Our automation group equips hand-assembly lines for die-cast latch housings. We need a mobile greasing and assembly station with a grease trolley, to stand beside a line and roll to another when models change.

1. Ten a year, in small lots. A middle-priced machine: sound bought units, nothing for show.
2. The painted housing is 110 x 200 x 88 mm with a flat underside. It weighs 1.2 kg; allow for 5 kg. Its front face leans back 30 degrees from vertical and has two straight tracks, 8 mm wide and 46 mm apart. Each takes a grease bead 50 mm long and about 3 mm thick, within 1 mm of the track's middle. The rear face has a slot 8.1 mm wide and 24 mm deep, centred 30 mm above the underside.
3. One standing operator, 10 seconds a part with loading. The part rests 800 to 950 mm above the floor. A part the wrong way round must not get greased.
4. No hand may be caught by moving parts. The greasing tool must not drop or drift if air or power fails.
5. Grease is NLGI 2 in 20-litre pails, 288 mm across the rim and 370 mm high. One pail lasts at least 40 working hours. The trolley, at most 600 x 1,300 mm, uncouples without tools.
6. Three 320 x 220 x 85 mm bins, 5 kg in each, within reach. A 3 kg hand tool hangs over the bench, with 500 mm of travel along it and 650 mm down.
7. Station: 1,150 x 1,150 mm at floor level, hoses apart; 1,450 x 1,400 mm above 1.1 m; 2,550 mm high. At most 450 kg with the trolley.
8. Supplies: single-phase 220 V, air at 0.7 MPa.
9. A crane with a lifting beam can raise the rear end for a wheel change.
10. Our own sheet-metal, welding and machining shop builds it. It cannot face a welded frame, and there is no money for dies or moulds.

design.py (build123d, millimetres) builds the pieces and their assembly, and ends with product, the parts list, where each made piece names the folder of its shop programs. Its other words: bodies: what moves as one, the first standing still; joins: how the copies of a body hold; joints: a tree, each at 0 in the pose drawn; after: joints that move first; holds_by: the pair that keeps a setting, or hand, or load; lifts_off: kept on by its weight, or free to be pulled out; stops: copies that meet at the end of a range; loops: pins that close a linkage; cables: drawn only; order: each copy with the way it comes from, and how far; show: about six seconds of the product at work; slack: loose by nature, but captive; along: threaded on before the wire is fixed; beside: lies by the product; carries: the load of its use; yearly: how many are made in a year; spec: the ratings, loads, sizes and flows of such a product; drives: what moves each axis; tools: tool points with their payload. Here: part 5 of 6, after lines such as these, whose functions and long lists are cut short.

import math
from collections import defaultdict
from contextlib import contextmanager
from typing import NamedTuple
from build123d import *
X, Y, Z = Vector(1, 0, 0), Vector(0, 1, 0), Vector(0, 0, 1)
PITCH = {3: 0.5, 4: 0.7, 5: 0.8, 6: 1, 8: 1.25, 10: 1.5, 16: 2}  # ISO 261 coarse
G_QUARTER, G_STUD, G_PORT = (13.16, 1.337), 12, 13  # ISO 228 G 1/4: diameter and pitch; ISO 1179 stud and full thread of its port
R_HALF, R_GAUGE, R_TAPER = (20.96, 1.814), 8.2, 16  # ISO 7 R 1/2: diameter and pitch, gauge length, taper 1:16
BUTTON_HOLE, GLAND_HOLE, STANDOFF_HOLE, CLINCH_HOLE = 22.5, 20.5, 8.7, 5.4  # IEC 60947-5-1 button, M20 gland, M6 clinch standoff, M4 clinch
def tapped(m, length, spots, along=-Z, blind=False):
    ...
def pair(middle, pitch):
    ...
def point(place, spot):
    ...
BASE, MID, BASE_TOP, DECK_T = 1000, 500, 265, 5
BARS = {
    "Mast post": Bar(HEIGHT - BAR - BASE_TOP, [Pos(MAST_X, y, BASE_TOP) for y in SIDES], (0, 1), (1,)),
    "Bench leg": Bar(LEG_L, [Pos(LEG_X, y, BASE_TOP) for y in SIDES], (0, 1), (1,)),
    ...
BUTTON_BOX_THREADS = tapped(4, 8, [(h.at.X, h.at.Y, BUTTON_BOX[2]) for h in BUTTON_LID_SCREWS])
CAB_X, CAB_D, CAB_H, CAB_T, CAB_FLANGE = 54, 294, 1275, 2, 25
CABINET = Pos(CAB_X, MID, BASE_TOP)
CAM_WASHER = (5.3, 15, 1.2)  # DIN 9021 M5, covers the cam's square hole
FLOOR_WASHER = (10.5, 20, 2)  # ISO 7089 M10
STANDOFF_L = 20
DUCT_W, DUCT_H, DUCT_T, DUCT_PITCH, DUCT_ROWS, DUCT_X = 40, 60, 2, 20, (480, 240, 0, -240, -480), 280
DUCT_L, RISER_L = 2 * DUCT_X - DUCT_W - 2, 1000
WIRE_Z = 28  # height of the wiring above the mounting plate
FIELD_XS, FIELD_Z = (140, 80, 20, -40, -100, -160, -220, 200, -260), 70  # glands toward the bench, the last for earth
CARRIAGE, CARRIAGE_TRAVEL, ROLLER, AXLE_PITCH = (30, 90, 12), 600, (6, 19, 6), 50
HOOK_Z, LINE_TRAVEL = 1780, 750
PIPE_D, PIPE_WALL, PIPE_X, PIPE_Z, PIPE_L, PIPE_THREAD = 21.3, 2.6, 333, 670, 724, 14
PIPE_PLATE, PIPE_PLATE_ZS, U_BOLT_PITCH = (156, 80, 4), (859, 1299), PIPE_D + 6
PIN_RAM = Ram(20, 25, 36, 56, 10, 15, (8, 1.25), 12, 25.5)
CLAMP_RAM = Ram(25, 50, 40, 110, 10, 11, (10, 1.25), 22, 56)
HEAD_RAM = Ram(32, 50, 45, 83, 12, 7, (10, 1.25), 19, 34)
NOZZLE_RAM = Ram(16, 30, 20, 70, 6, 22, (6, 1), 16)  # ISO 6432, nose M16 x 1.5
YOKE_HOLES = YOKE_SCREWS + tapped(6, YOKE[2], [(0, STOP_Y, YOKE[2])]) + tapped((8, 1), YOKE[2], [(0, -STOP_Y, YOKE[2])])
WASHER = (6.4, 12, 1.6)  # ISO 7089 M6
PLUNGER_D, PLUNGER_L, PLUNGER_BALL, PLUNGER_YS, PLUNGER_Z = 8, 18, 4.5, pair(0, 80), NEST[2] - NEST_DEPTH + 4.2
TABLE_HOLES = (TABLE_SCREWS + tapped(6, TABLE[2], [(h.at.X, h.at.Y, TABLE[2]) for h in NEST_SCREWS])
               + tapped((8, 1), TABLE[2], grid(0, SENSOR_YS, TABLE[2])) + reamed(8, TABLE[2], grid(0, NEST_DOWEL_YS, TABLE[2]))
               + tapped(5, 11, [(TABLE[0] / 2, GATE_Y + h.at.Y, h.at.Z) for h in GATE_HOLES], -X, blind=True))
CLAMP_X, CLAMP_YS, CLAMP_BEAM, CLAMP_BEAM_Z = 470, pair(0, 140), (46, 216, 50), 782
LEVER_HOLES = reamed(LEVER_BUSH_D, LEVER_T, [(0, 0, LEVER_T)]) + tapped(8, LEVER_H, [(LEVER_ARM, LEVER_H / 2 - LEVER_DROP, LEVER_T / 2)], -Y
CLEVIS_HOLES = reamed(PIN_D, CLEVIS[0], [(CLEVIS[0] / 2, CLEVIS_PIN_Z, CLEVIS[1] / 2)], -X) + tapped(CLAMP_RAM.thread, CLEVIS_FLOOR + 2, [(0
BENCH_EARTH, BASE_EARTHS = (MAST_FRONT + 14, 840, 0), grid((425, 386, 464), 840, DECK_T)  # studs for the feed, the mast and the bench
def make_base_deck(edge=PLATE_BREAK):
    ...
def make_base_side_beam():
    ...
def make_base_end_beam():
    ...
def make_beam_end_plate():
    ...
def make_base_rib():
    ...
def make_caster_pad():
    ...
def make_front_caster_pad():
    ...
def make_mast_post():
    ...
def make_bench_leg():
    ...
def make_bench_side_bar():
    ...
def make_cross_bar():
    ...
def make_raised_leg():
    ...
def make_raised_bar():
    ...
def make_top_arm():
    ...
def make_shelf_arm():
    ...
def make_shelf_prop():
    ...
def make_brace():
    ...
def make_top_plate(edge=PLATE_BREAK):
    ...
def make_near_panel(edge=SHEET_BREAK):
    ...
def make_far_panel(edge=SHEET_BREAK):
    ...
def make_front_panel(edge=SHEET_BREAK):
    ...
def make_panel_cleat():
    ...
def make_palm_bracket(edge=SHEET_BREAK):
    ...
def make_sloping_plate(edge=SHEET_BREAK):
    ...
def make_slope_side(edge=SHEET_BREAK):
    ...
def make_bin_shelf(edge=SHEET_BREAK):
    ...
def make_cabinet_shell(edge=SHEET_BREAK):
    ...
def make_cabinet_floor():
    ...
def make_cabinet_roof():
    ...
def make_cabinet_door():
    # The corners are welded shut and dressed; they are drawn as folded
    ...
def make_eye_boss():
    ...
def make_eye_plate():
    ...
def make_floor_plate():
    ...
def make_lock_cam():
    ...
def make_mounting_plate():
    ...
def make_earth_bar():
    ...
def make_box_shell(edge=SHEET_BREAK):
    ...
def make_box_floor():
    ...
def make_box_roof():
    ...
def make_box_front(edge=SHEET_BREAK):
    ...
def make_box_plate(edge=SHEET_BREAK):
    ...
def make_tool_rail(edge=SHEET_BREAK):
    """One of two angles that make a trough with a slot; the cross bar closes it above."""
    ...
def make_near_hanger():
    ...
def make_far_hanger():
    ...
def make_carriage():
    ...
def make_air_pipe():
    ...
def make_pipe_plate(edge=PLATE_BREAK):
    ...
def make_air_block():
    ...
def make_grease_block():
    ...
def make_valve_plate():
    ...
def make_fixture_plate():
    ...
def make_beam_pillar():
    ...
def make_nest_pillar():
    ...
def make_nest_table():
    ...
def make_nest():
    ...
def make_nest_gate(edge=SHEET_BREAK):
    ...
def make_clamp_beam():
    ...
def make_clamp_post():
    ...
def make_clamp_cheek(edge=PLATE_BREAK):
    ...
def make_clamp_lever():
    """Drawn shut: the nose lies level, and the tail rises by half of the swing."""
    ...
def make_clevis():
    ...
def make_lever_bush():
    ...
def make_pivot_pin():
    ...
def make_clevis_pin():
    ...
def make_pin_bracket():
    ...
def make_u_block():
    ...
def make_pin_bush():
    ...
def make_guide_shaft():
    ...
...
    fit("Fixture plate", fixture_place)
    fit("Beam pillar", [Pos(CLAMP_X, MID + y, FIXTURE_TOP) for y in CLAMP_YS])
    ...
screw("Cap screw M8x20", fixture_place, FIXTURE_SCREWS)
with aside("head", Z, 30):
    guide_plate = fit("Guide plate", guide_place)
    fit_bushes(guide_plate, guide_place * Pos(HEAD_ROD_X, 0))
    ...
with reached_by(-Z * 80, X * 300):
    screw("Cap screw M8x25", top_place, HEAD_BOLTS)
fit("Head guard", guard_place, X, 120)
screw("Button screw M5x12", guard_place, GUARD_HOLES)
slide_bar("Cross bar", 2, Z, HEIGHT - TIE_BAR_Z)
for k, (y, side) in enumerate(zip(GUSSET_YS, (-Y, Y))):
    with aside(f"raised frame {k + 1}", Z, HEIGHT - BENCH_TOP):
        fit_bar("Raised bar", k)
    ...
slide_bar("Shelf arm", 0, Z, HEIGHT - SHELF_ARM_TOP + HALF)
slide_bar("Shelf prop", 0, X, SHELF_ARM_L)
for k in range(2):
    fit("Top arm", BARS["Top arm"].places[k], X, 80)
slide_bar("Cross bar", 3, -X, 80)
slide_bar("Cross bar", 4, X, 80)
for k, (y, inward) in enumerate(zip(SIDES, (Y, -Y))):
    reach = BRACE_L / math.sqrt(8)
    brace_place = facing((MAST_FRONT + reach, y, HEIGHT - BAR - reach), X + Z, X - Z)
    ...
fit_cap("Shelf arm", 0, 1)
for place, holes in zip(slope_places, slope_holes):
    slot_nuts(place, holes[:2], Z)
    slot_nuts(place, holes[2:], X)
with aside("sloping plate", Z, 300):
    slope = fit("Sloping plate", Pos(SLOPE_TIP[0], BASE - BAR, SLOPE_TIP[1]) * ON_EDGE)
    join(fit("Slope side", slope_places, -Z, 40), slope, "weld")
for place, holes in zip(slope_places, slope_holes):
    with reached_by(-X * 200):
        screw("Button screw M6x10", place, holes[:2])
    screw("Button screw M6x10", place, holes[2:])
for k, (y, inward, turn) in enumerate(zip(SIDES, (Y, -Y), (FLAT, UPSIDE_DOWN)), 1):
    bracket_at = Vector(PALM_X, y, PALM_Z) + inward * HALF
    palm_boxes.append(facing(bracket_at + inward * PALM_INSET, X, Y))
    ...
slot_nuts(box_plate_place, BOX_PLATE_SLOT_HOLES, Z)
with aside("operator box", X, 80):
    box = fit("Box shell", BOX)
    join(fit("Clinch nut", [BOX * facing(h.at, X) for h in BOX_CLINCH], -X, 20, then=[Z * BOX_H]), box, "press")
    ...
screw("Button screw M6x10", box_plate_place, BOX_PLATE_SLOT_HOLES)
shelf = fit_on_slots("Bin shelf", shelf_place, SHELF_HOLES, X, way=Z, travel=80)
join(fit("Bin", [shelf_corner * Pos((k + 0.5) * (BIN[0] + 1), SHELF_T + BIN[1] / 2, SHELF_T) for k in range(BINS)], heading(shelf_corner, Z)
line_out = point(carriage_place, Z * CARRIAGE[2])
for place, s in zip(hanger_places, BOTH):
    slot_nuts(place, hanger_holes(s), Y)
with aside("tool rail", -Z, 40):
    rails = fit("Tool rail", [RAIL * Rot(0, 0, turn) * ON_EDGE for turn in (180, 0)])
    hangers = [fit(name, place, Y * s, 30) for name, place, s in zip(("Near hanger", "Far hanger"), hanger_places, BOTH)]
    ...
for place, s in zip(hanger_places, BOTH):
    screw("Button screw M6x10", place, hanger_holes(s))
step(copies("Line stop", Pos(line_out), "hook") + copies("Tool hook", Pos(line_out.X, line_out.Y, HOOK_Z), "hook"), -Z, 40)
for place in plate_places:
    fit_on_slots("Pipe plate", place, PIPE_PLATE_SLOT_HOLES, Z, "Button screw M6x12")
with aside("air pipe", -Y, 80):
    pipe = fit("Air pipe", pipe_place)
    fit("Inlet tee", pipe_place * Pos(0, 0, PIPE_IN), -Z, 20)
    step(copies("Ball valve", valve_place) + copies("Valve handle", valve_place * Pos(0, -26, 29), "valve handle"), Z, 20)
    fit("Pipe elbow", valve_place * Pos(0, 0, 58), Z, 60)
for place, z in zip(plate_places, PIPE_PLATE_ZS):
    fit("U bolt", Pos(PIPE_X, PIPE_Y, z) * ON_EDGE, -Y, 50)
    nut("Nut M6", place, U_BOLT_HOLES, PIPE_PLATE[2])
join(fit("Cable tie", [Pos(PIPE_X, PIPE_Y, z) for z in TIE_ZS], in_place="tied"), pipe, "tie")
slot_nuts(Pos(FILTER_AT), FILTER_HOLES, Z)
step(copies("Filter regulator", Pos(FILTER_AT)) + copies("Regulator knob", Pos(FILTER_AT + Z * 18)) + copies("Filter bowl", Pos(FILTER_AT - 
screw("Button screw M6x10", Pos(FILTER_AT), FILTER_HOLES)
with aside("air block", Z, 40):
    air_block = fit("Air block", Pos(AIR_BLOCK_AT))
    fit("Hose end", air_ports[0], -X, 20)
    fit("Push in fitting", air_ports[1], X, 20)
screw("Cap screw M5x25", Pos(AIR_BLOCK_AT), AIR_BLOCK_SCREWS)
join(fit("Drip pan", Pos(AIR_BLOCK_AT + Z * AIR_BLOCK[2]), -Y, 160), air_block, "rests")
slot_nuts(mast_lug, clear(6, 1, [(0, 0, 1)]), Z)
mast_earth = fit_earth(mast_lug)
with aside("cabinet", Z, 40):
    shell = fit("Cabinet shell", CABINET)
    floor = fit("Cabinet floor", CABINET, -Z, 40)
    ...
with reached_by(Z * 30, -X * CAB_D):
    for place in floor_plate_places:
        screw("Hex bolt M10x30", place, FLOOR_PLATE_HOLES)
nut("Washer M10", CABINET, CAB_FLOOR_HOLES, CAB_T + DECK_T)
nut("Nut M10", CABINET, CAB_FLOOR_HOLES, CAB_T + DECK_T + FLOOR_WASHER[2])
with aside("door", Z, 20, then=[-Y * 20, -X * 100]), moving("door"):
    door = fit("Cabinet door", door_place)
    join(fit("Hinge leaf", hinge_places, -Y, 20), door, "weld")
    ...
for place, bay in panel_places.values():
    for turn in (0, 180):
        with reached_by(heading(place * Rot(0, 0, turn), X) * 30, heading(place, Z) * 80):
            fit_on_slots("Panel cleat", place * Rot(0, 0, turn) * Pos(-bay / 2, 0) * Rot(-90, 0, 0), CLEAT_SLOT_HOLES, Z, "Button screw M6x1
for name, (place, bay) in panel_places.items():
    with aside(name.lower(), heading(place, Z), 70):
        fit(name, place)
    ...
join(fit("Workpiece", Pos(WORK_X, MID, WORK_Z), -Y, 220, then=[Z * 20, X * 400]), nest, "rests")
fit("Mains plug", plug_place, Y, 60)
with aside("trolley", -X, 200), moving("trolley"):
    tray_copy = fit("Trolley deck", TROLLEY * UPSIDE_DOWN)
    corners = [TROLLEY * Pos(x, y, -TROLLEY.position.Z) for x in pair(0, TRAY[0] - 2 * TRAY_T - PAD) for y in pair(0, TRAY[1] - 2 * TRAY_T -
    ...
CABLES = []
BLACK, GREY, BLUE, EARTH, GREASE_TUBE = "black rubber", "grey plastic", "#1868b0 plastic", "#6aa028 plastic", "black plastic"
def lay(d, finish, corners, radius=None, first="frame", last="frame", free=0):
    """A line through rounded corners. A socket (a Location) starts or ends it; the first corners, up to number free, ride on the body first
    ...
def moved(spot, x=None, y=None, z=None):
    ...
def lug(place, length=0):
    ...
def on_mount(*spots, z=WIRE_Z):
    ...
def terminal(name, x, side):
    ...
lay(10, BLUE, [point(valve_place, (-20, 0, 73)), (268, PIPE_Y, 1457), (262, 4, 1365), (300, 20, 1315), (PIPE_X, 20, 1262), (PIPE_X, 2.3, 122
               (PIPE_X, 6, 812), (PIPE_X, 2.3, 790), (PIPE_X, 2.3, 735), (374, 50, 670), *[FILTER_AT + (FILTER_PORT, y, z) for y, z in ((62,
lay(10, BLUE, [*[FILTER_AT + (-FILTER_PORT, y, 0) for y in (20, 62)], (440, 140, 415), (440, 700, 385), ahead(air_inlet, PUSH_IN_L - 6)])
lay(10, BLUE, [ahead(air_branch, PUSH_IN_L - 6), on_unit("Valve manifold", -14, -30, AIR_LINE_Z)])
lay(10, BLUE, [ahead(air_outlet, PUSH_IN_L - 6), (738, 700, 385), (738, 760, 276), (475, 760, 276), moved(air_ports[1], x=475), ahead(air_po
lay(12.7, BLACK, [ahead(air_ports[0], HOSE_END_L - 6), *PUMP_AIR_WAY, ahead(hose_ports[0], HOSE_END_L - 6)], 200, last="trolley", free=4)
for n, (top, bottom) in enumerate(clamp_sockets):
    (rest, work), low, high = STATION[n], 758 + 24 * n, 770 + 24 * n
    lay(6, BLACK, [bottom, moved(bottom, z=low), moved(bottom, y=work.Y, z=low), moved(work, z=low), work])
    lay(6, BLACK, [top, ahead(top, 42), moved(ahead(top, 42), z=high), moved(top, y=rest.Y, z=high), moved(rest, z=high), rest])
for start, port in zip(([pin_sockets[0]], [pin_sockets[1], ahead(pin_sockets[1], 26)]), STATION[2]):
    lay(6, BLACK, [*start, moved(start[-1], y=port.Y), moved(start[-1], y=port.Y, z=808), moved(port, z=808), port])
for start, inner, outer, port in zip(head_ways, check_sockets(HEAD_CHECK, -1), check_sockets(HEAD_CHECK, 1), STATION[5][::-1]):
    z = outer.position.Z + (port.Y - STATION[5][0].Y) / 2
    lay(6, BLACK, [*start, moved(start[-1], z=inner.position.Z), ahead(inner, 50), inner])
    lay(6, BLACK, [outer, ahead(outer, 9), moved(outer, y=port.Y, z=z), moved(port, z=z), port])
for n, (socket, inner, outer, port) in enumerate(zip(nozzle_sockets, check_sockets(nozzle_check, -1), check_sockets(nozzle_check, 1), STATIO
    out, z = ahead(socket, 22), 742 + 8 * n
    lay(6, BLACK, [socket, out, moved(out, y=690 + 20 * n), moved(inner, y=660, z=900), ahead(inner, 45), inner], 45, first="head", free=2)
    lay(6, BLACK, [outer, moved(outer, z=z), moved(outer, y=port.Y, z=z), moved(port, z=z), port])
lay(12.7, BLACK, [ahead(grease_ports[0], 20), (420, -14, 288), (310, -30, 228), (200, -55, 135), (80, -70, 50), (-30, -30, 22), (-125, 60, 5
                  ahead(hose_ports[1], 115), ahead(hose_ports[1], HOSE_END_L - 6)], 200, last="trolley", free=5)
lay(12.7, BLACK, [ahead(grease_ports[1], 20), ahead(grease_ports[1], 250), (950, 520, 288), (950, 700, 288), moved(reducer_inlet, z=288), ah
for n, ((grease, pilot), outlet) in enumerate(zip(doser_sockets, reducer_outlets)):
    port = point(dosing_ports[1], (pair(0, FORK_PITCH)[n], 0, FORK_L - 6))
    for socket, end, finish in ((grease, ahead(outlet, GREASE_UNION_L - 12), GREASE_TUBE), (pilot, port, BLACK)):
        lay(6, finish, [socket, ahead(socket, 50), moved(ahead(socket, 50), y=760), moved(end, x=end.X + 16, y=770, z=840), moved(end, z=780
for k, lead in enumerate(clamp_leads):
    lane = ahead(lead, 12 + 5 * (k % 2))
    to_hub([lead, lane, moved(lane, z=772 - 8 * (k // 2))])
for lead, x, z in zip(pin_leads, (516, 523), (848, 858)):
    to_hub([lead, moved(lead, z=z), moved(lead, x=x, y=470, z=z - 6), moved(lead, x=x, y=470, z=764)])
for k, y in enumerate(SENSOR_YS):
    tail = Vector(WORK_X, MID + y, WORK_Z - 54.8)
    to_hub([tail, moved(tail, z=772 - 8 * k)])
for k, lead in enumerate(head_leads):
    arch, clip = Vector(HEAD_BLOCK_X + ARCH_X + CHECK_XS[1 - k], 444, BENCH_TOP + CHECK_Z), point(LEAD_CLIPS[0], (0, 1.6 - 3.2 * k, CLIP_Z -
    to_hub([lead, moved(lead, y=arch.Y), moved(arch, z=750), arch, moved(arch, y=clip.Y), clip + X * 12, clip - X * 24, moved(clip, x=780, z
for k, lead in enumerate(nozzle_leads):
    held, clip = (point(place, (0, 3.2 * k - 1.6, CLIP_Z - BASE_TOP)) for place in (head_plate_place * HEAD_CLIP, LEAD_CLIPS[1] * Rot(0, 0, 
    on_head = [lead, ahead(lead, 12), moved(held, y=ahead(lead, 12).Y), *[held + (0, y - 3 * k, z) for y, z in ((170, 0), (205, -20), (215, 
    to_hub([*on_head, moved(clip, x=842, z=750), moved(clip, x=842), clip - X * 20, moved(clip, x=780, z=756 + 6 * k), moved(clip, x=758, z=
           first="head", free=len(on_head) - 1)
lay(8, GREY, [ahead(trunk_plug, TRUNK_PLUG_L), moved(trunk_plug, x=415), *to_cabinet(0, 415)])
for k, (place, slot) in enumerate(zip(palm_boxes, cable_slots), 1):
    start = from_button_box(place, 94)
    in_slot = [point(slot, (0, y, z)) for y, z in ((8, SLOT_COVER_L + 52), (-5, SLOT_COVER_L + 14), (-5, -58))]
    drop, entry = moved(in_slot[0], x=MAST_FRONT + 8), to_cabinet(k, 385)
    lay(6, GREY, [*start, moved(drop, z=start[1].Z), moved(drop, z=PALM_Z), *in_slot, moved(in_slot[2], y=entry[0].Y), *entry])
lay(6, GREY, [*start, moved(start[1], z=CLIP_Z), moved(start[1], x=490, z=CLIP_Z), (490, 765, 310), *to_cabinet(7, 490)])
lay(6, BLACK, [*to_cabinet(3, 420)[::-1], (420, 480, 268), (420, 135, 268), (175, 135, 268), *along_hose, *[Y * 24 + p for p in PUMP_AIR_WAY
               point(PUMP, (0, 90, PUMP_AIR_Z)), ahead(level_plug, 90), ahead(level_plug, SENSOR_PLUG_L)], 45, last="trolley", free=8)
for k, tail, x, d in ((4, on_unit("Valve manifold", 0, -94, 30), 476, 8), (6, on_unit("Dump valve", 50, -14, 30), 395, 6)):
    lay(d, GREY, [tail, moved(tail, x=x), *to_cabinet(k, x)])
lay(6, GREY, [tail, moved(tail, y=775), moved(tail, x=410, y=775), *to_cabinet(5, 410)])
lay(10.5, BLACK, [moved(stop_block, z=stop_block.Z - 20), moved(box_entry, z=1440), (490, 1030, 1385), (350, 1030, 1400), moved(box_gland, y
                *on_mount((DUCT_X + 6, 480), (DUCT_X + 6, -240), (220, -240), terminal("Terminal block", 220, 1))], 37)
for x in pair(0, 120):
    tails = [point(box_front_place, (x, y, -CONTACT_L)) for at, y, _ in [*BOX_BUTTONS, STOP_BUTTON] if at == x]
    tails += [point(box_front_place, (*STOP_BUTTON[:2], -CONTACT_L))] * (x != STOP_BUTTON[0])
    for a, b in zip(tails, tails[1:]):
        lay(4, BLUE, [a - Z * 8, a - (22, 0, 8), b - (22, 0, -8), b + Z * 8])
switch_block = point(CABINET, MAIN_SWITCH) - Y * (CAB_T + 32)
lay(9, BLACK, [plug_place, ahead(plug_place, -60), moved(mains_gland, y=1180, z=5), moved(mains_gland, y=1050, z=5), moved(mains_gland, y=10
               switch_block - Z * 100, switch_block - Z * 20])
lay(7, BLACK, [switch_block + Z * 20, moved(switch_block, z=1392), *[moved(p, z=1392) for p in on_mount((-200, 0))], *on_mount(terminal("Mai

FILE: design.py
WIRING = [  # from, to, the heights at which it crosses over, colour
    (("Main breaker", -200, -1), ("Power supply", -60, -1), [230], BLACK),
    (("Power supply", 0, 1), ("Fuse block", 120, 1), [470], BLUE),
    (("Fuse block", 120, -1), ("Controller", -20, 1), [250], BLUE), (("Fuse block", 140, -1), ("Input module", 80, 1), [240], BLUE),
    (("Controller", -170, -1), ("Stop relay", -200, 1), [45], BLUE), (("Controller", -10, -1), ("Two hand relay", 40, 1), [45], BLUE),
    (("Controller", -80, -1), ("Relay bank", -80, 1), [], BLUE),
    (("Stop relay", -180, 1), ("Two hand relay", 60, 1), [0], BLUE), (("Two hand relay", 32, -1), ("Relay bank", -40, -1), [-196], BLUE),
    (("Controller", -20, -1), ("Terminal block", -20, 1), [], BLUE), (("Controller", -160, -1), ("Terminal block", -160, 1), [], BLUE),
    (("Input module", 80, -1), ("Terminal block", 140, 1), [-6], BLUE), (("Input module", 100, -1), ("Terminal block", 200, 1), [6], BLUE),
    (("Stop relay", -200, -1), ("Terminal block", -200, 1), [], BLUE), (("Stop relay", -180, -1), ("Terminal block", 188, 1), [-290], BLUE),
    (("Two hand relay", 40, -1), ("Terminal block", 40, 1), [], BLUE), (("Two hand relay", 60, -1), ("Terminal block", 100, 1), [-240], BLUE),
    (("Relay bank", -80, -1), ("Terminal block", -80, 1), [], BLUE), (("Fuse block", 160, -1), ("Terminal block", 160, 1), [], BLUE)]
for start, end, rows, colour in WIRING:
    lay(5, colour, on_mount(terminal(*start), *[(x, y) for y in rows for x in (start[1], end[1])], terminal(*end)))
lay(4, BLUE, on_mount(terminal("Fuse block", 140, 1), (140, DUCT_ROWS[0]), (-DUCT_X, DUCT_ROWS[0]), (-DUCT_X, 0), (-200, 0), terminal("Stop relay", -200, 1), z=WIRE_Z - 12))

# Protective earth, 2.5 mm2, one conductor in each lug: cord > earth bar > base, door, mounting plate with its rails, power supply and shell; base > mast and bench.
to_base, to_door, to_cord, to_mount, to_supply, to_shell = earth_lugs
earth_gland = point(CABINET, (CAB_D, -FIELD_XS[-1], FIELD_Z))
cord_earth = switch_block - (10, 0, 20)  # the cord's earth core ends on the main switch's unswitched earth terminal
riser = on_mount((DUCT_X - 6, DUCT_ROWS[0]), (-60, DUCT_ROWS[0]), terminal("Power supply", -60, 1), z=WIRE_Z + 14)
for start, corners, end in (
        (to_cord, [lug(to_cord, 70), moved(lug(to_cord, 70), y=switch_block.Y)], cord_earth),
        (to_base, [lug(to_base, 110), moved(earth_gland, x=226), moved(earth_gland, x=BASE_EARTHS[0][0]), lug(base_earths[0], 40)], lug(base_earths[0])),
        (to_mount, [lug(to_mount, 130), moved(lug(mount_earth), z=lug(to_mount).Z - 14)], lug(mount_earth)),
        (to_supply, [lug(to_supply, 130), moved(riser[0], z=lug(to_supply).Z), *riser[:-1]], riser[-1]),
        (to_shell, [moved(lug(shell_earth), z=lug(to_shell).Z)], lug(shell_earth)),
        (base_earths[1], [lug(base_earths[1], 30), lug(mast_earth, 30)], lug(mast_earth)),
        (base_earths[2], [lug(base_earths[2], 32), lug(bench_earth, 32)], lug(bench_earth))):
    lay(3.5, EARTH, [lug(start), *corners, end])
lay(3.5, EARTH, [lug(to_door), lug(to_door, 30), (150, 330, 340), (70, 330, 400), lug(door_earth, 30), lug(door_earth)], 25, last="door", free=1)

# The balancer's line
CABLES.append({"d": 2, "finish": "stainless steel", "through": [["carriage", list(line_out), list(-Z)], ["hook", [line_out.X, line_out.Y, HOOK_Z], list(-Z)]]})


# ================================================================ Bill of pieces
STEEL, SHEET, PROFILE, ALUMINIUM, BRONZE = "mild steel S235", "steel DC01", "aluminium 6063-T6", "aluminium 6061-T6", "phosphor bronze"
PAINT, WHITE, ANODISED, BLACK_ANODISED, BLACKENED = "#d6d0d2 paint", "#f0eef0 paint", "aluminium", "black anodised", "blackened steel"
MADE = {
    (STEEL, PAINT): ("Base deck", "Base side beam", "Base end beam", "Beam end plate", "Base rib", "Caster pad", "Front caster pad", "Eye boss", "Eye plate", "Box plate", "Head guard",
                     "Floor plate", "Palm bracket", "Trolley deck", "Trolley handle", "Drum guard", "Handle bar", "Corner post"),
    (SHEET, PAINT): ("Near panel", "Far panel", "Front panel", "Sloping plate", "Slope side", "Cabinet shell", "Cabinet floor", "Cabinet roof", "Cabinet door",
                     "Box shell", "Box floor", "Box roof", "Box front"),
    (SHEET, "zinc steel"): ("Tool rail", "Near hanger", "Far hanger"),
    (STEEL, BLACKENED): ("Nest gate",),
    (STEEL, WHITE): ("Pipe plate",),
    (STEEL, "zinc steel"): ("Top plate", "Panel cleat", "Lock cam", "Air pipe", "Clamp cheek"),
    ("galvanised steel DX51D", "zinc steel"): ("Mounting plate", "Valve plate"),
    (PROFILE, ANODISED): (*BARS, "Brace"),
    ("aluminium 5052-H32", ANODISED): ("Bin shelf",),
    (ALUMINIUM, ANODISED): ("Carriage", "Air block", "Clamp beam", "Nest pillar", "Pin bracket", "Head cheek", "Guide plate", "Head plate"),
    (ALUMINIUM, PAINT): ("Head block",),
    (ALUMINIUM, BLACK_ANODISED): ("Fixture plate", "Beam pillar", "Nest table", "Clamp post", "U block", "Head foot", "Nozzle carrier"),
    ("steel C45", BLACKENED): ("Grease block", "Clamp lever", "Clevis", "Yoke", "Head coupling", "Nozzle coupling"),
    ("case-hardening steel 16MnCr5", "steel"): ("Pivot pin", "Clevis pin", "Guide shaft", "Locating pin"),
    ("hardened shaft steel", "steel"): ("Guide rod",),
    (BRONZE, "bronze"): ("Lever bush", "Guide bush", "Pin bush"),
    ("brass C360", "brass"): ("Earth bar",),
    ("acetal (POM)", "black plastic"): ("Nest",),
}


def female(holes):
    return [{"male": False, "d": h.d, "pitch": h.pitch, "from": list(h.at), "to": list(h.at + h.along * h.thread)} for h in holes if h.kind == "tapped"]

def male(size, start, end, x=0):
    d, pitch = size if isinstance(size, tuple) else (size, PITCH[size])
    return [{"male": True, "d": d, "pitch": pitch, "from": [x, 0, start], "to": [x, 0, end]}]


def buy(what, finish, grams, threads=(), **more):
    return {"bought": what, "finish": finish, "grams": grams, **({"threads": threads} if threads else {}), **more}


def cylinder_pieces(name, kind, ram, grams, threads=()):
    what = f"{kind} air cylinder, double-acting, magnetic, bore {ram.bore}, stroke {ram.stroke}, 1 MPa"
    return {f"{name} cylinder": buy(what, "aluminium", grams[0], female(ram_ports(ram)) + list(threads)),
            f"{name} piston": buy(what, "chrome", grams[1], male(ram.thread, ram.reach, ram.reach + ram.thread_l))}


def control_pieces(name, what, finish, grams):
    """A panel control: its head, and the block that screws on behind the panel."""
    return {name: buy(what, finish, grams, male((22, 1), 0, -14)), f"{name} block": buy(what, "dark grey plastic", 35, female(tapped((22, 1), 14, [(0, 0, 0)], Z)))}


def coupler_pieces(medium, what, finish):
    return {f"{medium} coupler plug": buy(what, finish, 35, G_MALE), f"{medium} coupler socket": buy(what, finish, 95, female(COUPLER_PORT))}


G_MALE = male(G_QUARTER, 0, -G_STUD)
CASTER = "swivel castor with total brake, urethane wheel 100 x 32, 200 kg"
GREASE_PUMP = "air motor with pail grease pump 50:1, 0.3 to 0.7 MPa, 35 MPa, with regulator and check valve"
GREASE = "20 l pail with wire bail and 16 kg of lithium grease NLGI 2"
FILTER = "filter-regulator G 3/8, 1 MPa, with gauge, bracket and two push-in elbows"
BALL_VALVE, SPINDLE, LOCK = "ball valve Rp 1/2, 1.6 MPa", "clamp spindle M8 x 68 with bonded urethane tip", "key-locking quarter-turn cabinet lock with wing knob"
BLEED_VALVE, JOINER = "high-pressure bleed valve G 1/4 with spout, 50 MPa", "joiner for air modules with two O-rings 12 x 1.5, 1 MPa"
LINE_END = "balancer line end with crimped stop and swaged tool hook"
PLUNGER = "spring plunger with ball, M8 x 18, with thread lock (nylon patch), 1.5 mm of travel, 18 to 31 N"
BOUGHT = {
    "Caster plate": buy(CASTER, "zinc steel", 350), "Caster fork": buy(CASTER, "zinc steel", 480), "Caster wheel": buy(CASTER, "#b3202c plastic", 260),
    "Slot nut": buy("serrated hammer nut M6 for slot 8", "zinc steel", 3, female(tapped(6, 6.4, [(0, 0, -0.6)])), material="steel"),
    "Gusset": buy("die-cast corner bracket 65 x 65 x 28 for slot 8", "aluminium", 75),
    "End cap": buy("profile end cap 60 x 60", "black plastic", 12, material="PA6"),
    "Tube plug": buy("ribbed plug for tube 33.7", "light grey plastic", 6, material="LDPE", flexible=True),
    "Grommet": buy("oval grommet 250 x 60", "black rubber", 35, material="rubber EPDM"),
    "Round grommet": buy("grommet 16", "black rubber", 2, material="rubber EPDM"),
    "Lifting eye": buy("lifting eye bolt DIN 580 M16", PAINT, 280, male(16, 0, -27), material="steel"),
    "Bin": buy("stacking bin 320 x 220 x 85", "#e6a012 plastic", 480, material="PP"),
    **cylinder_pieces("Pin", "compact", PIN_RAM, (130, 45)),
    **cylinder_pieces("Clamp", "cushioned tie-rod", CLAMP_RAM, (300, 85)),
    **cylinder_pieces("Head", "compact", HEAD_RAM, (290, 105), female(HEAD_RAM_HOLES)),
    **cylinder_pieces("Nozzle", "ISO 6432", NOZZLE_RAM, (60, 25), male((16, 1.5), 0, 17)),
    "Cylinder switch": buy("clip-in reed switch for 4 mm groove, 24 V, with M8 plug lead", "black plastic", 3),
    "Flow control": buy("meter-out flow control M5 for 6 mm tube", "nickel", 12, male(5, 0, -3)),
    "Pilot check valve": buy("double pilot check valve with manual pressure release, push-in ports for 6 mm tube, 1 MPa", "aluminium", 90),
    "Elbow fitting": buy("push-in banjo elbow M5 for 6 mm air tube, 1 MPa", "brass", 10, male(5, 0, -3)),
    "Grease elbow": buy("cutting-ring banjo elbow M5 with union nut and insert for 6 mm grease tube, 10 MPa", "zinc steel", 16, male(5, 0, -3.5)),
    "Grease union": buy("cutting-ring union G 1/4 with union nut and insert for 6 mm grease tube, 10 MPa", "zinc steel", 35, G_MALE),
    "Shock absorber": buy("miniature shock absorber M8 x 1, 3 J", BLACKENED, 15, male((8, 1), 3, ABSORBER_L)),
    "Part sensor": buy("inductive sensor M8 x 1, 2 mm on all metals, 24 V PNP", "nickel", 15, male((8, 1), 0, -48)),
    "Level switch": buy("inductive sensor M8 x 1 with plug end, 2 mm, 24 V PNP", "nickel", 15, male((8, 1), 0, -48)),
    "Sensor plug": buy("keyed M8 sensor plug, 3 poles", "black plastic", 6, female(SENSOR_PLUG_THREAD)),
    "Trunk plug": buy("keyed M12 plug, 17 poles", "nickel", 35, male((12, 1), 0, -8)),
    "Ball plunger": buy(PLUNGER, BLACKENED, 4, male(PLUNGER_D, 0, -PLUNGER_L)), "Plunger ball": buy(PLUNGER, "chrome", 0.4),
    "Clamp spindle": buy(SPINDLE, "zinc steel", 30, male(8, 5, 68)), "Clamp pad": buy(SPINDLE, "black rubber", 3, material="TPU"),
    "Dosing valve": buy("air-piloted grease dosing valve, spring closed, 5 MPa", WHITE, 130, female(DOSER_HOLES), material="aluminium"),
    "Needle": buy("dosing needle M6, bore 1.4", "stainless steel", 10, male(6, 0, -6)),
    "Workpiece": buy("customer's die-cast housing", "dark grey paint", 1200, prop=True),
    "Ball valve": buy(BALL_VALVE, "nickel", 170, female(VALVE_ENDS)), "Valve handle": buy(BALL_VALVE, "#b81838 plastic", 30),
    "Pipe elbow": buy("push-in elbow R 1/2 for 10 mm tube", "black plastic", 45, male(R_HALF, 0, -PIPE_IN)),
    "Inlet tee": buy("malleable tee Rp 1/2 with coupler plug and dirt cap", PAINT, 300, female(TEE_ENDS), material="cast iron"),
    "U bolt": buy("U-bolt M6 for 1/2 inch pipe", "zinc steel", 20, [t for x in pair(0, U_BOLT_PITCH) for t in male(6, -6, -24, x)]),
    "Tube clip": buy("lined cable clamp, 6 to 10 mm", "zinc steel", 8),
    "Cable tie": buy("cable tie 5 x 150", "black plastic", 1, material="PA6"),
    "Filter regulator": buy(FILTER, "aluminium", 330), "Regulator knob": buy(FILTER, "black plastic", 50), "Filter bowl": buy(FILTER, "#12788c plastic", 60),
    "Drip pan": buy("stainless pan 112 x 96 x 46", "stainless steel", 170),
    "Hose end": buy("swivelling crimped hose end G 1/4 to ISO 1179-2 for 1/4 inch hose, 40 MPa", "zinc steel", 50, G_MALE),
    "Push in fitting": buy("push-in union G 1/4 for 10 mm tube", "nickel", 22, G_MALE),
    "Valve manifold": buy("manifold of four 5/2 and two 5/3 exhaust-centre solenoid valves, 24 V 1 W a coil, push-in ports, D-sub plug", "#3c78b4 paint", 1500, female(wall_threads("Valve manifold")), material="aluminium"),
    "Tube fork": buy("plug-in Y fitting for 6 mm tube", "black plastic", 7, material="PBT-GF30"),
    "Port plug": buy("blanking stopper for a 6 mm push-in port", "black plastic", 1, material="PA6"),
    "Dump valve": buy("3/2 soft-start dump valve, 24 V 2 W", "aluminium", 420, female(wall_threads("Dump valve") + MODULE_PORTS["Dump valve"])),
    "Pressure switch": buy("branch module with pressure switch, 24 V", "aluminium", 220, female(wall_threads("Pressure switch") + MODULE_PORTS["Pressure switch"])),
    "Lubricator": buy("mist lubricator G 1/4", "aluminium", 280, female(wall_threads("Lubricator") + MODULE_PORTS["Lubricator"])),
    "Grease reducer": buy("grease pressure reducer 40 to 2 MPa, with strainer and gauge", "zinc steel", 1700, female(REDUCER_THREADS)),
    "Relief valve": buy("grease relief valve G 1/4, set to 3 MPa", "zinc steel", 340, G_MALE + female(RELIEF_OUTLET)),
    "Catch bottle": buy("vented grease catch bottle 200 ml, neck M20 x 1.5", "white plastic", 30, male((20, 1.5), 0, -8), material="HDPE"),
    "Bleed valve": buy(BLEED_VALVE, "zinc steel", 240, G_MALE), "Bleed handle": buy(BLEED_VALVE, BLACKENED, 35),
    **coupler_pieces("Air", "self-sealing air quick coupler G 1/4, 1.6 MPa", "nickel"),
    **coupler_pieces("Grease", "self-sealing hydraulic quick coupler G 1/4, 40 MPa", "zinc steel"),
    "Module joiner": buy(JOINER, "aluminium", 18), "Joiner seal": buy(JOINER, "black rubber", 0.1, material="rubber NBR"),
    "Button box": buy("die-cast one-way button box 80 x 80 x 50", "dark grey paint", 200, female(BUTTON_BOX_THREADS), material="aluminium"),
    "Button box lid": buy("lid of the one-way button box, hole 22.5", "dark grey paint", 48, material="aluminium"),
    "Palm shroud": buy("guard ring 80 x 42 for a 60 mm palm button", "#e0c020 paint", 75, material="aluminium"),
    "Sensor distributor": buy("sensor distributor with twelve M8 plugs, 24 V", "black plastic", 220, female(HUB_SOCKET)),
    "DIN rail": buy("mounting rail EN 60715 35 x 7.5 x 500", "zinc steel", 170),
    "Wiring duct": buy("slotted wiring duct 40 x 60 x 518", "grey plastic", 150, material="PVC"),
    "Riser duct": buy("slotted wiring duct 40 x 60 x 1000", "grey plastic", 290, material="PVC"),
    "Wiring duct lid": buy("clip-on duct lid 40 x 518", "grey plastic", 50, material="PVC"),
    "Riser duct lid": buy("clip-on duct lid 40 x 1000", "grey plastic", 95, material="PVC"),
    "Slot cover": buy("clip-in cover strip for slot 8, 500 long", "light grey plastic", 7, material="PP"),
    "Main breaker": buy("clip-on earth-leakage circuit breaker, 2 poles, 220 V 10 A", "white plastic", 230),
    "Power supply": buy("clip-on power supply 220 V to 24 V 5 A", "aluminium", 750),
    "Fuse block": buy("clip-on fuse terminals 24 V with three quick fuses 5 x 20 (2 A, 1 A, 2 A) and 0 V terminals earthed through the rail", "grey plastic", 110),
    "Controller": buy("clip-on programmable controller 24 V, 16 inputs, 16 outputs 0.5 A", "dark grey plastic", 650),
    "Input module": buy("clip-on input module 24 V, 16 inputs", "dark grey plastic", 200),
    "Stop relay": buy("clip-on two-channel emergency stop relay 24 V, 6 A", "#e0c020 plastic", 300),
    "Two hand relay": buy("clip-on two-hand control relay 24 V, type IIIC", "#e0c020 plastic", 280),
    "Relay bank": buy("clip-on bank of eight interposing relays 24 V, 6 A", "#d07828 plastic", 420),
    "Terminal block": buy("clip-on terminal block, 20 ways in two decks, 1.5 mm2, 10 A", "grey plastic", 85),
    "Cable gland": buy("cable gland M20 x 1.5", "light grey plastic", 12, male((20, 1.5), 0, -9)),
    "Gland nut": buy("gland lock nut M20 x 1.5", "light grey plastic", 3, female(tapped((20, 1.5), 5, [(0, 0, 5)]))),
    "Earth gland": buy("cable gland M12 x 1.5", "light grey plastic", 4, male((12, 1.5), 0, -8)),
    "Earth gland nut": buy("gland lock nut M12 x 1.5", "light grey plastic", 1, female(tapped((12, 1.5), 5, [(0, 0, 5)]))),
    **control_pieces("Push button", "push button 22 mm with contact block, 24 V 6 A", "black plastic", 20),
    **control_pieces("Pilot lamp", "pilot lamp 22 mm with lamp block, 24 V 0.5 W", "#209050 plastic", 18),
    **control_pieces("Stop button", "latching emergency stop button 22 mm with two-channel contact block, 24 V 6 A", "#b81820 plastic", 45),
    **control_pieces("Palm button", "palm button 60 mm with contact block, 24 V 6 A", "black plastic", 55),
    **control_pieces("Main switch", "main switch, 2 poles and an unswitched earth terminal, 220 V 16 A, 22 mm mount", "#b81820 plastic", 60),
    "Toothed washer": buy("toothed lock washer DIN 6798 A 6.4", "zinc steel", 0.4, material="spring steel"),
    "Ring terminal": buy("crimp ring terminal 6 mm for 2.5 mm2", "tin", 2, material="copper"),
    "Weld stud": buy("earthing weld stud M6 x 12 with flange 16", "steel", 4.5, male(6, 1.5, 12), material=STEEL),
    "Mains plug": buy("earthed mains plug 220 V 16 A", "black plastic", 60),
    "Hinge base": buy("weld-on lift-off hinge 44 with 120 degree stop, pin half", PAINT, 35, material=STEEL),
    "Hinge leaf": buy("weld-on lift-off hinge 44, socket half", PAINT, 22, material=STEEL),
    "Door seal": buy("sponge door seal", "black rubber", 150, material="foam"),
    "Lock housing": buy(LOCK, "chrome", 35, male((22, 1.5), 0, -18)), "Lock knob": buy(LOCK, "black plastic", 45, female(KNOB_THREAD)),
    "Lock nut": buy("thin nut M22 x 1.5", "zinc steel", 10, female(tapped((22, 1.5), 5, [(0, 0, 5)]))),
    "Large washer M5": buy("large washer DIN 9021 M5, 5.3 x 15 x 1.2", "zinc steel", 1.5, material="steel"),
    "Rail buffer": buy("self-adhesive rubber buffer 16 x 15", "black rubber", 4),
    "Spring balancer": buy("foot-mounted spring balancer reel, adjustable to 3 kg, 800 mm of travel", "dark grey plastic", 650),
    "Tool hook": buy(LINE_END, "zinc steel", 10), "Line stop": buy(LINE_END, "aluminium", 3),
    "Drum": buy("pump drum 304 x 465", "#0f7a78 paint", 4600, female(DRUM_THREADS), material="steel"),
    "Drum lid": buy("pump drum lid 304", "#0f7a78 paint", 1500, female(LID_THREAD), material="steel"),
    "Lid clasp": buy("toggle clip for drum lid", "#0f7a78 paint", 55, material="steel"),
    "Pail": buy(GREASE, "tin", 1600, material="steel"), "Pail bail": buy(GREASE, "zinc steel", 55, material="steel"),
    "Grease": buy(GREASE, "#c8a050 plastic", 16000),
    "Follower plate": buy("follower plate for a 20 l pail", "zinc steel", 1100, female(FOLLOWER_THREAD)),
    "Level rod": buy("level rod M8 x 525", "#15907a paint", 200, male(8, 0, 14), material="steel"),
    "Air motor": buy(GREASE_PUMP, "#2440a8 paint", 1700, female(PUMP_THREADS), material="aluminium"),
    "Suction tube": buy(GREASE_PUMP, "steel", 1100), "Pump rod": buy(GREASE_PUMP, "chrome", 550), "Pump silencer": buy(GREASE_PUMP, "white plastic", 20),
    "Pump regulator": buy(GREASE_PUMP, "aluminium", 260, female(PUMP_PORT)), "Pump check valve": buy(GREASE_PUMP, "zinc steel", 160, female(PUMP_PORT + BLEED_PORT)),
    "Nut M4": {"bought": "ISO4032 M4"}, "Nut M5": {"bought": "ISO4032 M5"}, "Nut M6": {"bought": "ISO4032 M6"}, "Nut M8": {"bought": "ISO4032 M8"}, "Nut M10": {"bought": "ISO4032 M10"},
    "Thin nut M6": {"bought": "ISO4035 M6"}, "Thin nut M8x1": {"bought": "ISO4035 M8x1"}, "Thin nut M10x1.25": {"bought": "ISO4035 M10x1.25"}, "Thin nut M16x1.5": {"bought": "ISO4035 M16x1.5"},
    "Dowel 6x20": {"bought": "ISO2338 6x20"}, "Dowel 6x45": {"bought": "ISO2338 6x45"}, "Dowel 8x20": {"bought": "ISO2338 8x20"},
    "Dowel 5x30": {"bought": "ISO2338 5x30"}, "Dowel 6x32": {"bought": "ISO2338 6x32"}, "Washer M10": {"bought": "ISO7089 M10"}, "Clinch stud": {"bought": "STUD M6x12"},
    "Washer M6": {"bought": "ISO7089 M6"}, "E clip": {"bought": "DIN6799 6"}, "Clinch nut": {"bought": "CLINCH M4"}, "Standoff": {"bought": "STANDOFF M6x20"}, "Roller": {"bought": "BEARING 626"},
}
SCREWS = {"Cap screw": "ISO4762", "Button screw": "ISO7380", "Hex bolt": "ISO4017", "Countersunk screw": "ISO10642", "Set screw": "ISO4026"}
PLANNED_THREADS = {"Air pipe": male(R_HALF, 0, PIPE_THREAD) + male(R_HALF, PIPE_L, PIPE_L - PIPE_THREAD), "Nest table": female(TABLE_HOLES), "Yoke": female(YOKE_HOLES),
                   "Clamp lever": female(LEVER_HOLES), "Clevis": female(CLEVIS_HOLES), "Head coupling": female(coupling_holes(HEAD_RAM)), "Nozzle coupling": female(coupling_holes(NOZZLE_RAM))}
PIECES = {**{name: {"folder": name.lower().replace(" ", "_"), "material": material, "finish": finish, **({"threads": PLANNED_THREADS[name]} if name in PLANNED_THREADS else {})}
             for (material, finish), names in MADE.items() for name in names},
          **{name: {"bought": name.replace(kind, standard)} for name in PLACES for kind, standard in SCREWS.items() if name.startswith(kind)}, **BOUGHT}


def placed(name, piece):
    return [place * piece for place in PLACES[name]]


if __name__ == "__main__":
    assembly = Compound(children=[
        *placed("Base deck", make_base_deck()),  # Base deck
        *placed("Base side beam", make_base_side_beam()),  # Base side beam
        *placed("Base end beam", make_base_end_beam()),  # Base end beam
        *placed("Base rib", make_base_rib()),  # Base rib
        *placed("Beam end plate", make_beam_end_plate()),  # Beam end plate
        *placed("Caster pad", make_caster_pad()),  # Caster pad
        *placed("Front caster pad", make_front_caster_pad()),  # Front caster pad
        *placed("Weld stud", make_weld_stud()),  # Weld stud
        *placed("Mast post", make_mast_post()),  # Mast post
        *placed("Button screw M8x20", make_screw("ISO7380", 8, 20)),  # Button screw M8x20
        *placed("Cap screw M8x20", make_screw("ISO4762", 8, 20)),  # Cap screw M8x20
        *placed("Bench side bar", make_bench_side_bar()),  # Bench side bar
        *placed("Bench leg", make_bench_leg()),  # Bench leg
        *placed("Cross bar", make_cross_bar()),  # Cross bar
        *placed("Caster plate", make_caster_plate()),  # Caster plate
        *placed("Caster fork", make_caster_fork()),  # Caster fork
        *placed("Caster wheel", make_caster_wheel()),  # Caster wheel
        *placed("Hex bolt M8x12", make_screw("ISO4017", 8, 12)),  # Hex bolt M8x12
        *placed("Valve plate", make_valve_plate()),  # Valve plate
        *placed("Valve manifold", make_valve_manifold()),  # Valve manifold
        *placed("Button screw M5x10", make_screw("ISO7380", 5, 10)),  # Button screw M5x10
        *placed("Dump valve", make_dump_valve()),  # Dump valve
        *placed("Pressure switch", make_pressure_switch()),  # Pressure switch
        *placed("Lubricator", make_lubricator()),  # Lubricator
        *placed("Module joiner", make_module_joiner()),  # Module joiner
        *placed("Joiner seal", make_joiner_seal()),  # Joiner seal
        *placed("Grease reducer", make_grease_reducer()),  # Grease reducer
        *placed("Grease union", make_grease_union()),  # Grease union
        *placed("Relief valve", make_relief_valve()),  # Relief valve
        *placed("Catch bottle", make_catch_bottle()),  # Catch bottle
        *placed("Port plug", make_port_plug()),  # Port plug
        *placed("Tube fork", make_tube_fork()),  # Tube fork
        *placed("Button screw M5x8", make_screw("ISO7380", 5, 8)),  # Button screw M5x8
        *placed("Ring terminal", make_ring_terminal()),  # Ring terminal
        *placed("Toothed washer", make_toothed_washer()),  # Toothed washer
        *placed("Nut M6", make_nut(6, 10, 5.2)),  # Nut M6
        *placed("Tube clip", make_tube_clip()),  # Tube clip
        *placed("Slot nut", make_slot_nut()),  # Slot nut
        *placed("Top plate", make_top_plate()),  # Top plate
        *placed("Countersunk screw M6x20", make_screw("ISO10642", 6, 20)),  # Countersunk screw M6x20
        *placed("Grommet", make_grommet()),  # Grommet
        *placed("Round grommet", make_round_grommet()),  # Round grommet
        *placed("Dowel 8x20", make_dowel(8, 20)),  # Dowel 8x20
        *placed("Sensor distributor", make_sensor_distributor()),  # Sensor distributor
        *placed("Trunk plug", make_trunk_plug()),  # Trunk plug
        *placed("Cap screw M4x25", make_screw("ISO4762", 4, 25)),  # Cap screw M4x25
        *placed("Button screw M6x10", make_screw("ISO7380", 6, 10)),  # Button screw M6x10
        *placed("Fixture plate", make_fixture_plate()),  # Fixture plate
        *placed("Beam pillar", make_beam_pillar()),  # Beam pillar
        *placed("Nest pillar", make_nest_pillar()),  # Nest pillar
        *placed("Clamp post", make_clamp_post()),  # Clamp post
        *placed("Pin bracket", make_pin_bracket()),  # Pin bracket
        *placed("Cap screw M8x25", make_screw("ISO4762", 8, 25)),  # Cap screw M8x25
        *placed("Clamp beam", make_clamp_beam()),  # Clamp beam
        *placed("Cap screw M8x55", make_screw("ISO4762", 8, 55)),  # Cap screw M8x55
        *placed("Nest table", make_nest_table()),  # Nest table
        *placed("Part sensor", make_part_sensor()),  # Part sensor
        *placed("Thin nut M8x1", make_nut(8, 13, 4)),  # Thin nut M8x1
        *placed("Nest", make_nest()),  # Nest
        *placed("Ball plunger", make_ball_plunger()),  # Ball plunger
        *placed("Plunger ball", make_plunger_ball()),  # Plunger ball
        *placed("Nest gate", make_nest_gate()),  # Nest gate
        *placed("Washer M6", make_ring(*WASHER)),  # Washer M6
        *placed("Cap screw M6x25", make_screw("ISO4762", 6, 25)),  # Cap screw M6x25
        *placed("U block", make_u_block()),  # U block
        *placed("Pin bush", make_pin_bush()),  # Pin bush
        *placed("Set screw M5x8", make_screw("ISO4026", 5, 8)),  # Set screw M5x8
        *placed("Cap screw M6x20", make_screw("ISO4762", 6, 20)),  # Cap screw M6x20
        *placed("Guide shaft", make_guide_shaft()),  # Guide shaft
        *placed("Locating pin", make_locating_pin()),  # Locating pin
        *placed("Set screw M4x4", make_screw("ISO4026", 4, 4)),  # Set screw M4x4
        *placed("Pin cylinder", make_pin_cylinder()),  # Pin cylinder
        *placed("Pin piston", make_pin_piston()),  # Pin piston
        *placed("Cylinder switch", make_cylinder_switch()),  # Cylinder switch
        *placed("Cap screw M5x65", make_screw("ISO4762", 5, 65)),  # Cap screw M5x65
        *placed("Flow control", make_flow_control()),  # Flow control
        *placed("Clamp cylinder", make_clamp_cylinder()),  # Clamp cylinder
        *placed("Clamp piston", make_clamp_piston()),  # Clamp piston
        *placed("Cap screw M6x16", make_screw("ISO4762", 6, 16)),  # Cap screw M6x16
        *placed("Pilot check valve", make_pilot_check_valve()),  # Pilot check valve
        *placed("Thin nut M10x1.25", make_nut(10, 16, 5)),  # Thin nut M10x1.25
        *placed("Clevis", make_clevis()),  # Clevis
        *placed("Clamp cheek", make_clamp_cheek()),  # Clamp cheek
        *placed("Dowel 6x32", make_dowel(6, 32)),  # Dowel 6x32
        *placed("Cap screw M6x40", make_screw("ISO4762", 6, 40)),  # Cap screw M6x40
        *placed("Clamp lever", make_clamp_lever()),  # Clamp lever
        *placed("Lever bush", make_lever_bush()),  # Lever bush
        *placed("Clamp spindle", make_clamp_spindle()),  # Clamp spindle
        *placed("Clamp pad", make_clamp_pad()),  # Clamp pad
        *placed("Nut M8", make_nut(8, 13, 6.8)),  # Nut M8
        *placed("Pivot pin", make_pivot_pin()),  # Pivot pin
        *placed("E clip", make_e_clip()),  # E clip
        *placed("Clevis pin", make_clevis_pin()),  # Clevis pin
        *placed("Guide plate", make_guide_plate()),  # Guide plate
        *placed("Guide bush", make_guide_bush()),  # Guide bush
        *placed("Head cylinder", make_head_cylinder()),  # Head cylinder
        *placed("Head piston", make_head_piston()),  # Head piston
        *placed("Head coupling", make_head_coupling()),  # Head coupling
        *placed("Head plate", make_head_plate()),  # Head plate
        *placed("Nozzle cylinder", make_nozzle_cylinder()),  # Nozzle cylinder
        *placed("Nozzle piston", make_nozzle_piston()),  # Nozzle piston
        *placed("Thin nut M16x1.5", make_nut(16, 24, 8)),  # Thin nut M16x1.5
        *placed("Thin nut M6", make_nut(6, 10, 3)),  # Thin nut M6
        *placed("Nozzle coupling", make_nozzle_coupling()),  # Nozzle coupling
        *placed("Nozzle carrier", make_nozzle_carrier()),  # Nozzle carrier
        *placed("Dosing valve", make_dosing_valve()),  # Dosing valve
        *placed("Cap screw M4x16", make_screw("ISO4762", 4, 16)),  # Cap screw M4x16
        *placed("Needle", make_needle()),  # Needle
        *placed("Elbow fitting", make_elbow_fitting()),  # Elbow fitting
        *placed("Grease elbow", make_grease_elbow()),  # Grease elbow
        *placed("Guide rod", make_guide_rod()),  # Guide rod
        *placed("Yoke", make_yoke()),  # Yoke
        *placed("Hex bolt M6x50", make_screw("ISO4017", 6, 50)),  # Hex bolt M6x50
        *placed("Shock absorber", make_shock_absorber()),  # Shock absorber
        *placed("Dowel 6x20", make_dowel(6, 20)),  # Dowel 6x20
        *placed("Head foot", make_head_foot()),  # Head foot
        *placed("Hex bolt M6x30", make_screw("ISO4017", 6, 30)),  # Hex bolt M6x30
        *placed("Head block", make_head_block()),  # Head block
        *placed("Head cheek", make_head_cheek()),  # Head cheek
        *placed("Dowel 5x30", make_dowel(5, 30)),  # Dowel 5x30
        *placed("Button screw M6x30", make_screw("ISO7380", 6, 30)),  # Button screw M6x30
        *placed("Head guard", make_head_guard()),  # Head guard
        *placed("Button screw M5x12", make_screw("ISO7380", 5, 12)),  # Button screw M5x12
        *placed("Raised bar", make_raised_bar()),  # Raised bar
        *placed("Raised leg", make_raised_leg()),  # Raised leg
        *placed("Gusset", make_gusset()),  # Gusset
        *placed("Cap screw M6x12", make_screw("ISO4762", 6, 12)),  # Cap screw M6x12
        *placed("Shelf arm", make_shelf_arm()),  # Shelf arm
        *placed("Shelf prop", make_shelf_prop()),  # Shelf prop
        *placed("Top arm", make_top_arm()),  # Top arm
        *placed("Brace", make_brace()),  # Brace
        *placed("End cap", make_end_cap()),  # End cap
        *placed("Sloping plate", make_sloping_plate()),  # Sloping plate
        *placed("Slope side", make_slope_side()),  # Slope side
        *placed("Palm bracket", make_palm_bracket()),  # Palm bracket
        *placed("Button box", make_button_box()),  # Button box
        *placed("Button box lid", make_button_box_lid()),  # Button box lid
        *placed("Palm shroud", make_palm_shroud()),  # Palm shroud
        *placed("Nut M4", make_nut(4, 7, 3.2)),  # Nut M4
        *placed("Box shell", make_box_shell()),  # Box shell
        *placed("Clinch nut", make_clinch_nut()),  # Clinch nut
        *placed("Box floor", make_box_floor()),  # Box floor
        *placed("Box roof", make_box_roof()),  # Box roof
        *placed("Box plate", make_box_plate()),  # Box plate
        *placed("Nut M5", make_nut(5, 8, 4.7)),  # Nut M5
        *placed("Cable gland", make_cable_gland()),  # Cable gland
        *placed("Gland nut", make_nut(20, 26, 5)),  # Gland nut
        *placed("Earth gland", make_earth_gland()),  # Earth gland
        *placed("Earth gland nut", make_nut(12, 17, 5)),  # Earth gland nut
        *placed("Box front", make_box_front()),  # Box front
        *placed("Pilot lamp", make_pilot_lamp()),  # Pilot lamp
        *placed("Pilot lamp block", make_contact_block()),  # Pilot lamp block
        *placed("Push button", make_push_button()),  # Push button
        *placed("Push button block", make_contact_block()),  # Push button block
        *placed("Stop button", make_stop_button()),  # Stop button
        *placed("Stop button block", make_contact_block()),  # Stop button block
        *placed("Button screw M4x8", make_screw("ISO7380", 4, 8)),  # Button screw M4x8
        *placed("Bin shelf", make_bin_shelf()),  # Bin shelf
        *placed("Bin", make_bin()),  # Bin
        *placed("Tool rail", make_tool_rail()),  # Tool rail
        *placed("Carriage", make_carriage()),  # Carriage
        *placed("Dowel 6x45", make_dowel(6, 45)),  # Dowel 6x45
        *placed("Roller", make_ring(*ROLLER)),  # Roller
        *placed("Spring balancer", make_spring_balancer()),  # Spring balancer
        *placed("Cap screw M4x12", make_screw("ISO4762", 4, 12)),  # Cap screw M4x12
        *placed("Near hanger", make_near_hanger()),  # Near hanger
        *placed("Rail buffer", make_rail_buffer()),  # Rail buffer
        *placed("Far hanger", make_far_hanger()),  # Far hanger
        *placed("Tool hook", make_tool_hook()),  # Tool hook
        *placed("Line stop", make_line_stop()),  # Line stop
        *placed("Button screw M6x12", make_screw("ISO7380", 6, 12)),  # Button screw M6x12
        *placed("Slot cover", make_slot_cover()),  # Slot cover
        *placed("Pipe plate", make_pipe_plate()),  # Pipe plate
        *placed("Air pipe", make_air_pipe()),  # Air pipe

        *placed("Inlet tee", make_inlet_tee()),  # Inlet tee
        *placed("Ball valve", make_ball_valve()),  # Ball valve
        *placed("Valve handle", make_valve_handle()),  # Valve handle
        *placed("Pipe elbow", make_pipe_elbow()),  # Pipe elbow
        *placed("U bolt", make_u_bolt()),  # U bolt
        *placed("Cable tie", make_cable_tie()),  # Cable tie
        *placed("Filter regulator", make_filter_regulator()),  # Filter regulator
        *placed("Regulator knob", make_regulator_knob()),  # Regulator knob
        *placed("Filter bowl", make_filter_bowl()),  # Filter bowl
        *placed("Air block", make_air_block()),  # Air block
        *placed("Hose end", make_hose_end()),  # Hose end
        *placed("Push in fitting", make_push_in_fitting()),  # Push in fitting
        *placed("Cap screw M5x25", make_screw("ISO4762", 5, 25)),  # Cap screw M5x25
        *placed("Drip pan", make_drip_pan()),  # Drip pan
        *placed("Cabinet shell", make_cabinet_shell()),  # Cabinet shell
        *placed("Cabinet floor", make_cabinet_floor()),  # Cabinet floor
        *placed("Floor plate", make_floor_plate()),  # Floor plate
        *placed("Cabinet roof", make_cabinet_roof()),  # Cabinet roof
        *placed("Eye plate", make_eye_plate()),  # Eye plate
        *placed("Eye boss", make_eye_boss()),  # Eye boss
        *placed("Hinge base", make_hinge_base()),  # Hinge base
        *placed("Standoff", make_ring(6, STANDOFF_HOLE, STANDOFF_L)),  # Standoff
        *placed("Lifting eye", make_lifting_eye()),  # Lifting eye
        *placed("Earth bar", make_earth_bar()),  # Earth bar
        *placed("Button screw M6x8", make_screw("ISO7380", 6, 8)),  # Button screw M6x8
        *placed("Mounting plate", make_mounting_plate()),  # Mounting plate
        *placed("Clinch stud", make_clinch_stud()),  # Clinch stud
        *placed("DIN rail", make_din_rail()),  # DIN rail
        *placed("Main breaker", make_device("Main breaker")),  # Main breaker
        *placed("Power supply", make_device("Power supply")),  # Power supply
        *placed("Fuse block", make_device("Fuse block")),  # Fuse block
        *placed("Controller", make_device("Controller")),  # Controller
        *placed("Input module", make_device("Input module")),  # Input module
        *placed("Stop relay", make_device("Stop relay")),  # Stop relay
        *placed("Relay bank", make_device("Relay bank")),  # Relay bank
        *placed("Two hand relay", make_device("Two hand relay")),  # Two hand relay
        *placed("Terminal block", make_device("Terminal block")),  # Terminal block
        *placed("Wiring duct", make_wiring_duct()),  # Wiring duct
        *placed("Wiring duct lid", make_duct_lid(DUCT_L)),  # Wiring duct lid
        *placed("Riser duct", make_riser_duct()),  # Riser duct
        *placed("Riser duct lid", make_duct_lid(RISER_L)),  # Riser duct lid
        *placed("Main switch", make_main_switch()),  # Main switch
        *placed("Main switch block", make_contact_block()),  # Main switch block
        *placed("Door seal", make_door_seal()),  # Door seal
        *placed("Hex bolt M10x30", make_screw("ISO4017", 10, 30)),  # Hex bolt M10x30
        *placed("Washer M10", make_ring(*FLOOR_WASHER)),  # Washer M10
        *placed("Nut M10", make_nut(10, 16, 8.4)),  # Nut M10
        *placed("Cabinet door", make_cabinet_door()),  # Cabinet door
        *placed("Hinge leaf", make_hinge_leaf()),  # Hinge leaf
        *placed("Lock housing", make_lock_housing()),  # Lock housing
        *placed("Lock knob", make_lock_knob()),  # Lock knob
        *placed("Lock nut", make_nut(22, 27, 5)),  # Lock nut
        *placed("Lock cam", make_lock_cam()),  # Lock cam
        *placed("Large washer M5", make_ring(*CAM_WASHER)),  # Large washer M5
        *placed("Panel cleat", make_panel_cleat()),  # Panel cleat
        *placed("Near panel", make_near_panel()),  # Near panel
        *placed("Grease block", make_grease_block()),  # Grease block
        *placed("Cap screw M5x30", make_screw("ISO4762", 5, 30)),  # Cap screw M5x30
        *placed("Far panel", make_far_panel()),  # Far panel
        *placed("Front panel", make_front_panel()),  # Front panel
        *placed("Palm button", make_palm_button()),  # Palm button
        *placed("Palm button block", make_contact_block()),  # Palm button block
        *placed("Workpiece", make_workpiece()),  # Workpiece
        *placed("Mains plug", make_mains_plug()),  # Mains plug
        *placed("Trolley deck", make_trolley_deck()),  # Trolley deck
        *placed("Trolley handle", make_trolley_handle()),  # Trolley handle
        *placed("Handle bar", make_handle_bar()),  # Handle bar
        *placed("Drum guard", make_drum_guard()),  # Drum guard
        *placed("Corner post", make_corner_post()),  # Corner post
        *placed("Tube plug", make_tube_plug()),  # Tube plug
        *placed("Drum", make_drum()),  # Drum
        *placed("Pail", make_pail()),  # Pail
        *placed("Pail bail", make_pail_bail()),  # Pail bail
        *placed("Grease", make_grease()),  # Grease
        *placed("Follower plate", make_follower_plate()),  # Follower plate
        *placed("Drum lid", make_drum_lid()),  # Drum lid
        *placed("Air motor", make_air_motor()),  # Air motor
        *placed("Suction tube", make_suction_tube()),  # Suction tube
        *placed("Pump rod", make_pump_rod()),  # Pump rod
        *placed("Pump regulator", make_pump_regulator()),  # Pump regulator
        *placed("Pump check valve", make_pump_check_valve()),  # Pump check valve
        *placed("Pump silencer", make_pump_silencer()),  # Pump silencer
        *placed("Bleed valve", make_bleed_valve()),  # Bleed valve
        *placed("Bleed handle", make_bleed_handle()),  # Bleed handle
        *placed("Air coupler plug", make_coupler_plug()),  # Air coupler plug
        *placed("Air coupler socket", make_coupler_socket()),  # Air coupler socket
        *placed("Grease coupler plug", make_coupler_plug()),  # Grease coupler plug
        *placed("Grease coupler socket", make_coupler_socket()),  # Grease coupler socket
        *placed("Level switch", make_part_sensor()),  # Level switch
        *placed("Sensor plug", make_sensor_plug()),  # Sensor plug
        *placed("Level rod", make_level_rod()),  # Level rod
        *placed("Lid clasp", make_lid_clasp()),  # Lid clasp
        *placed("Button screw M4x6", make_screw("ISO7380", 4, 6)),  # Button screw M4x6
    ])

CLAMPS = list(enumerate([MID + y for y in CLAMP_YS], 1))
AIR_MPA, PEAK_MPA, PUMP_RATIO = 0.5, 0.7, 50


def slide(name, on, moves, at, axis, low, high, **more):
    return {"name": name, "type": "slide", "on": on, "moves": moves, "at": list(at), "axis": list(axis), "range": [low, high], **more}


def drive(joint, by, bore, speed, **more):
    """Thrust at the set pressure less 2% of seal friction; the peak is that at the line's pressure."""
    thrust = 0.98 * math.pi * bore ** 2 / 4
    return {"joint": joint, "by": by, "rated": round(thrust * AIR_MPA), "peak": round(thrust * PEAK_MPA), "speed": speed, **more}


product = {
    "name": "Mobile greasing and assembly station with grease trolley",
    "yearly": 10,
    "pieces": PIECES,
    "bodies": dict(BODIES),
    "joins": JOINS,
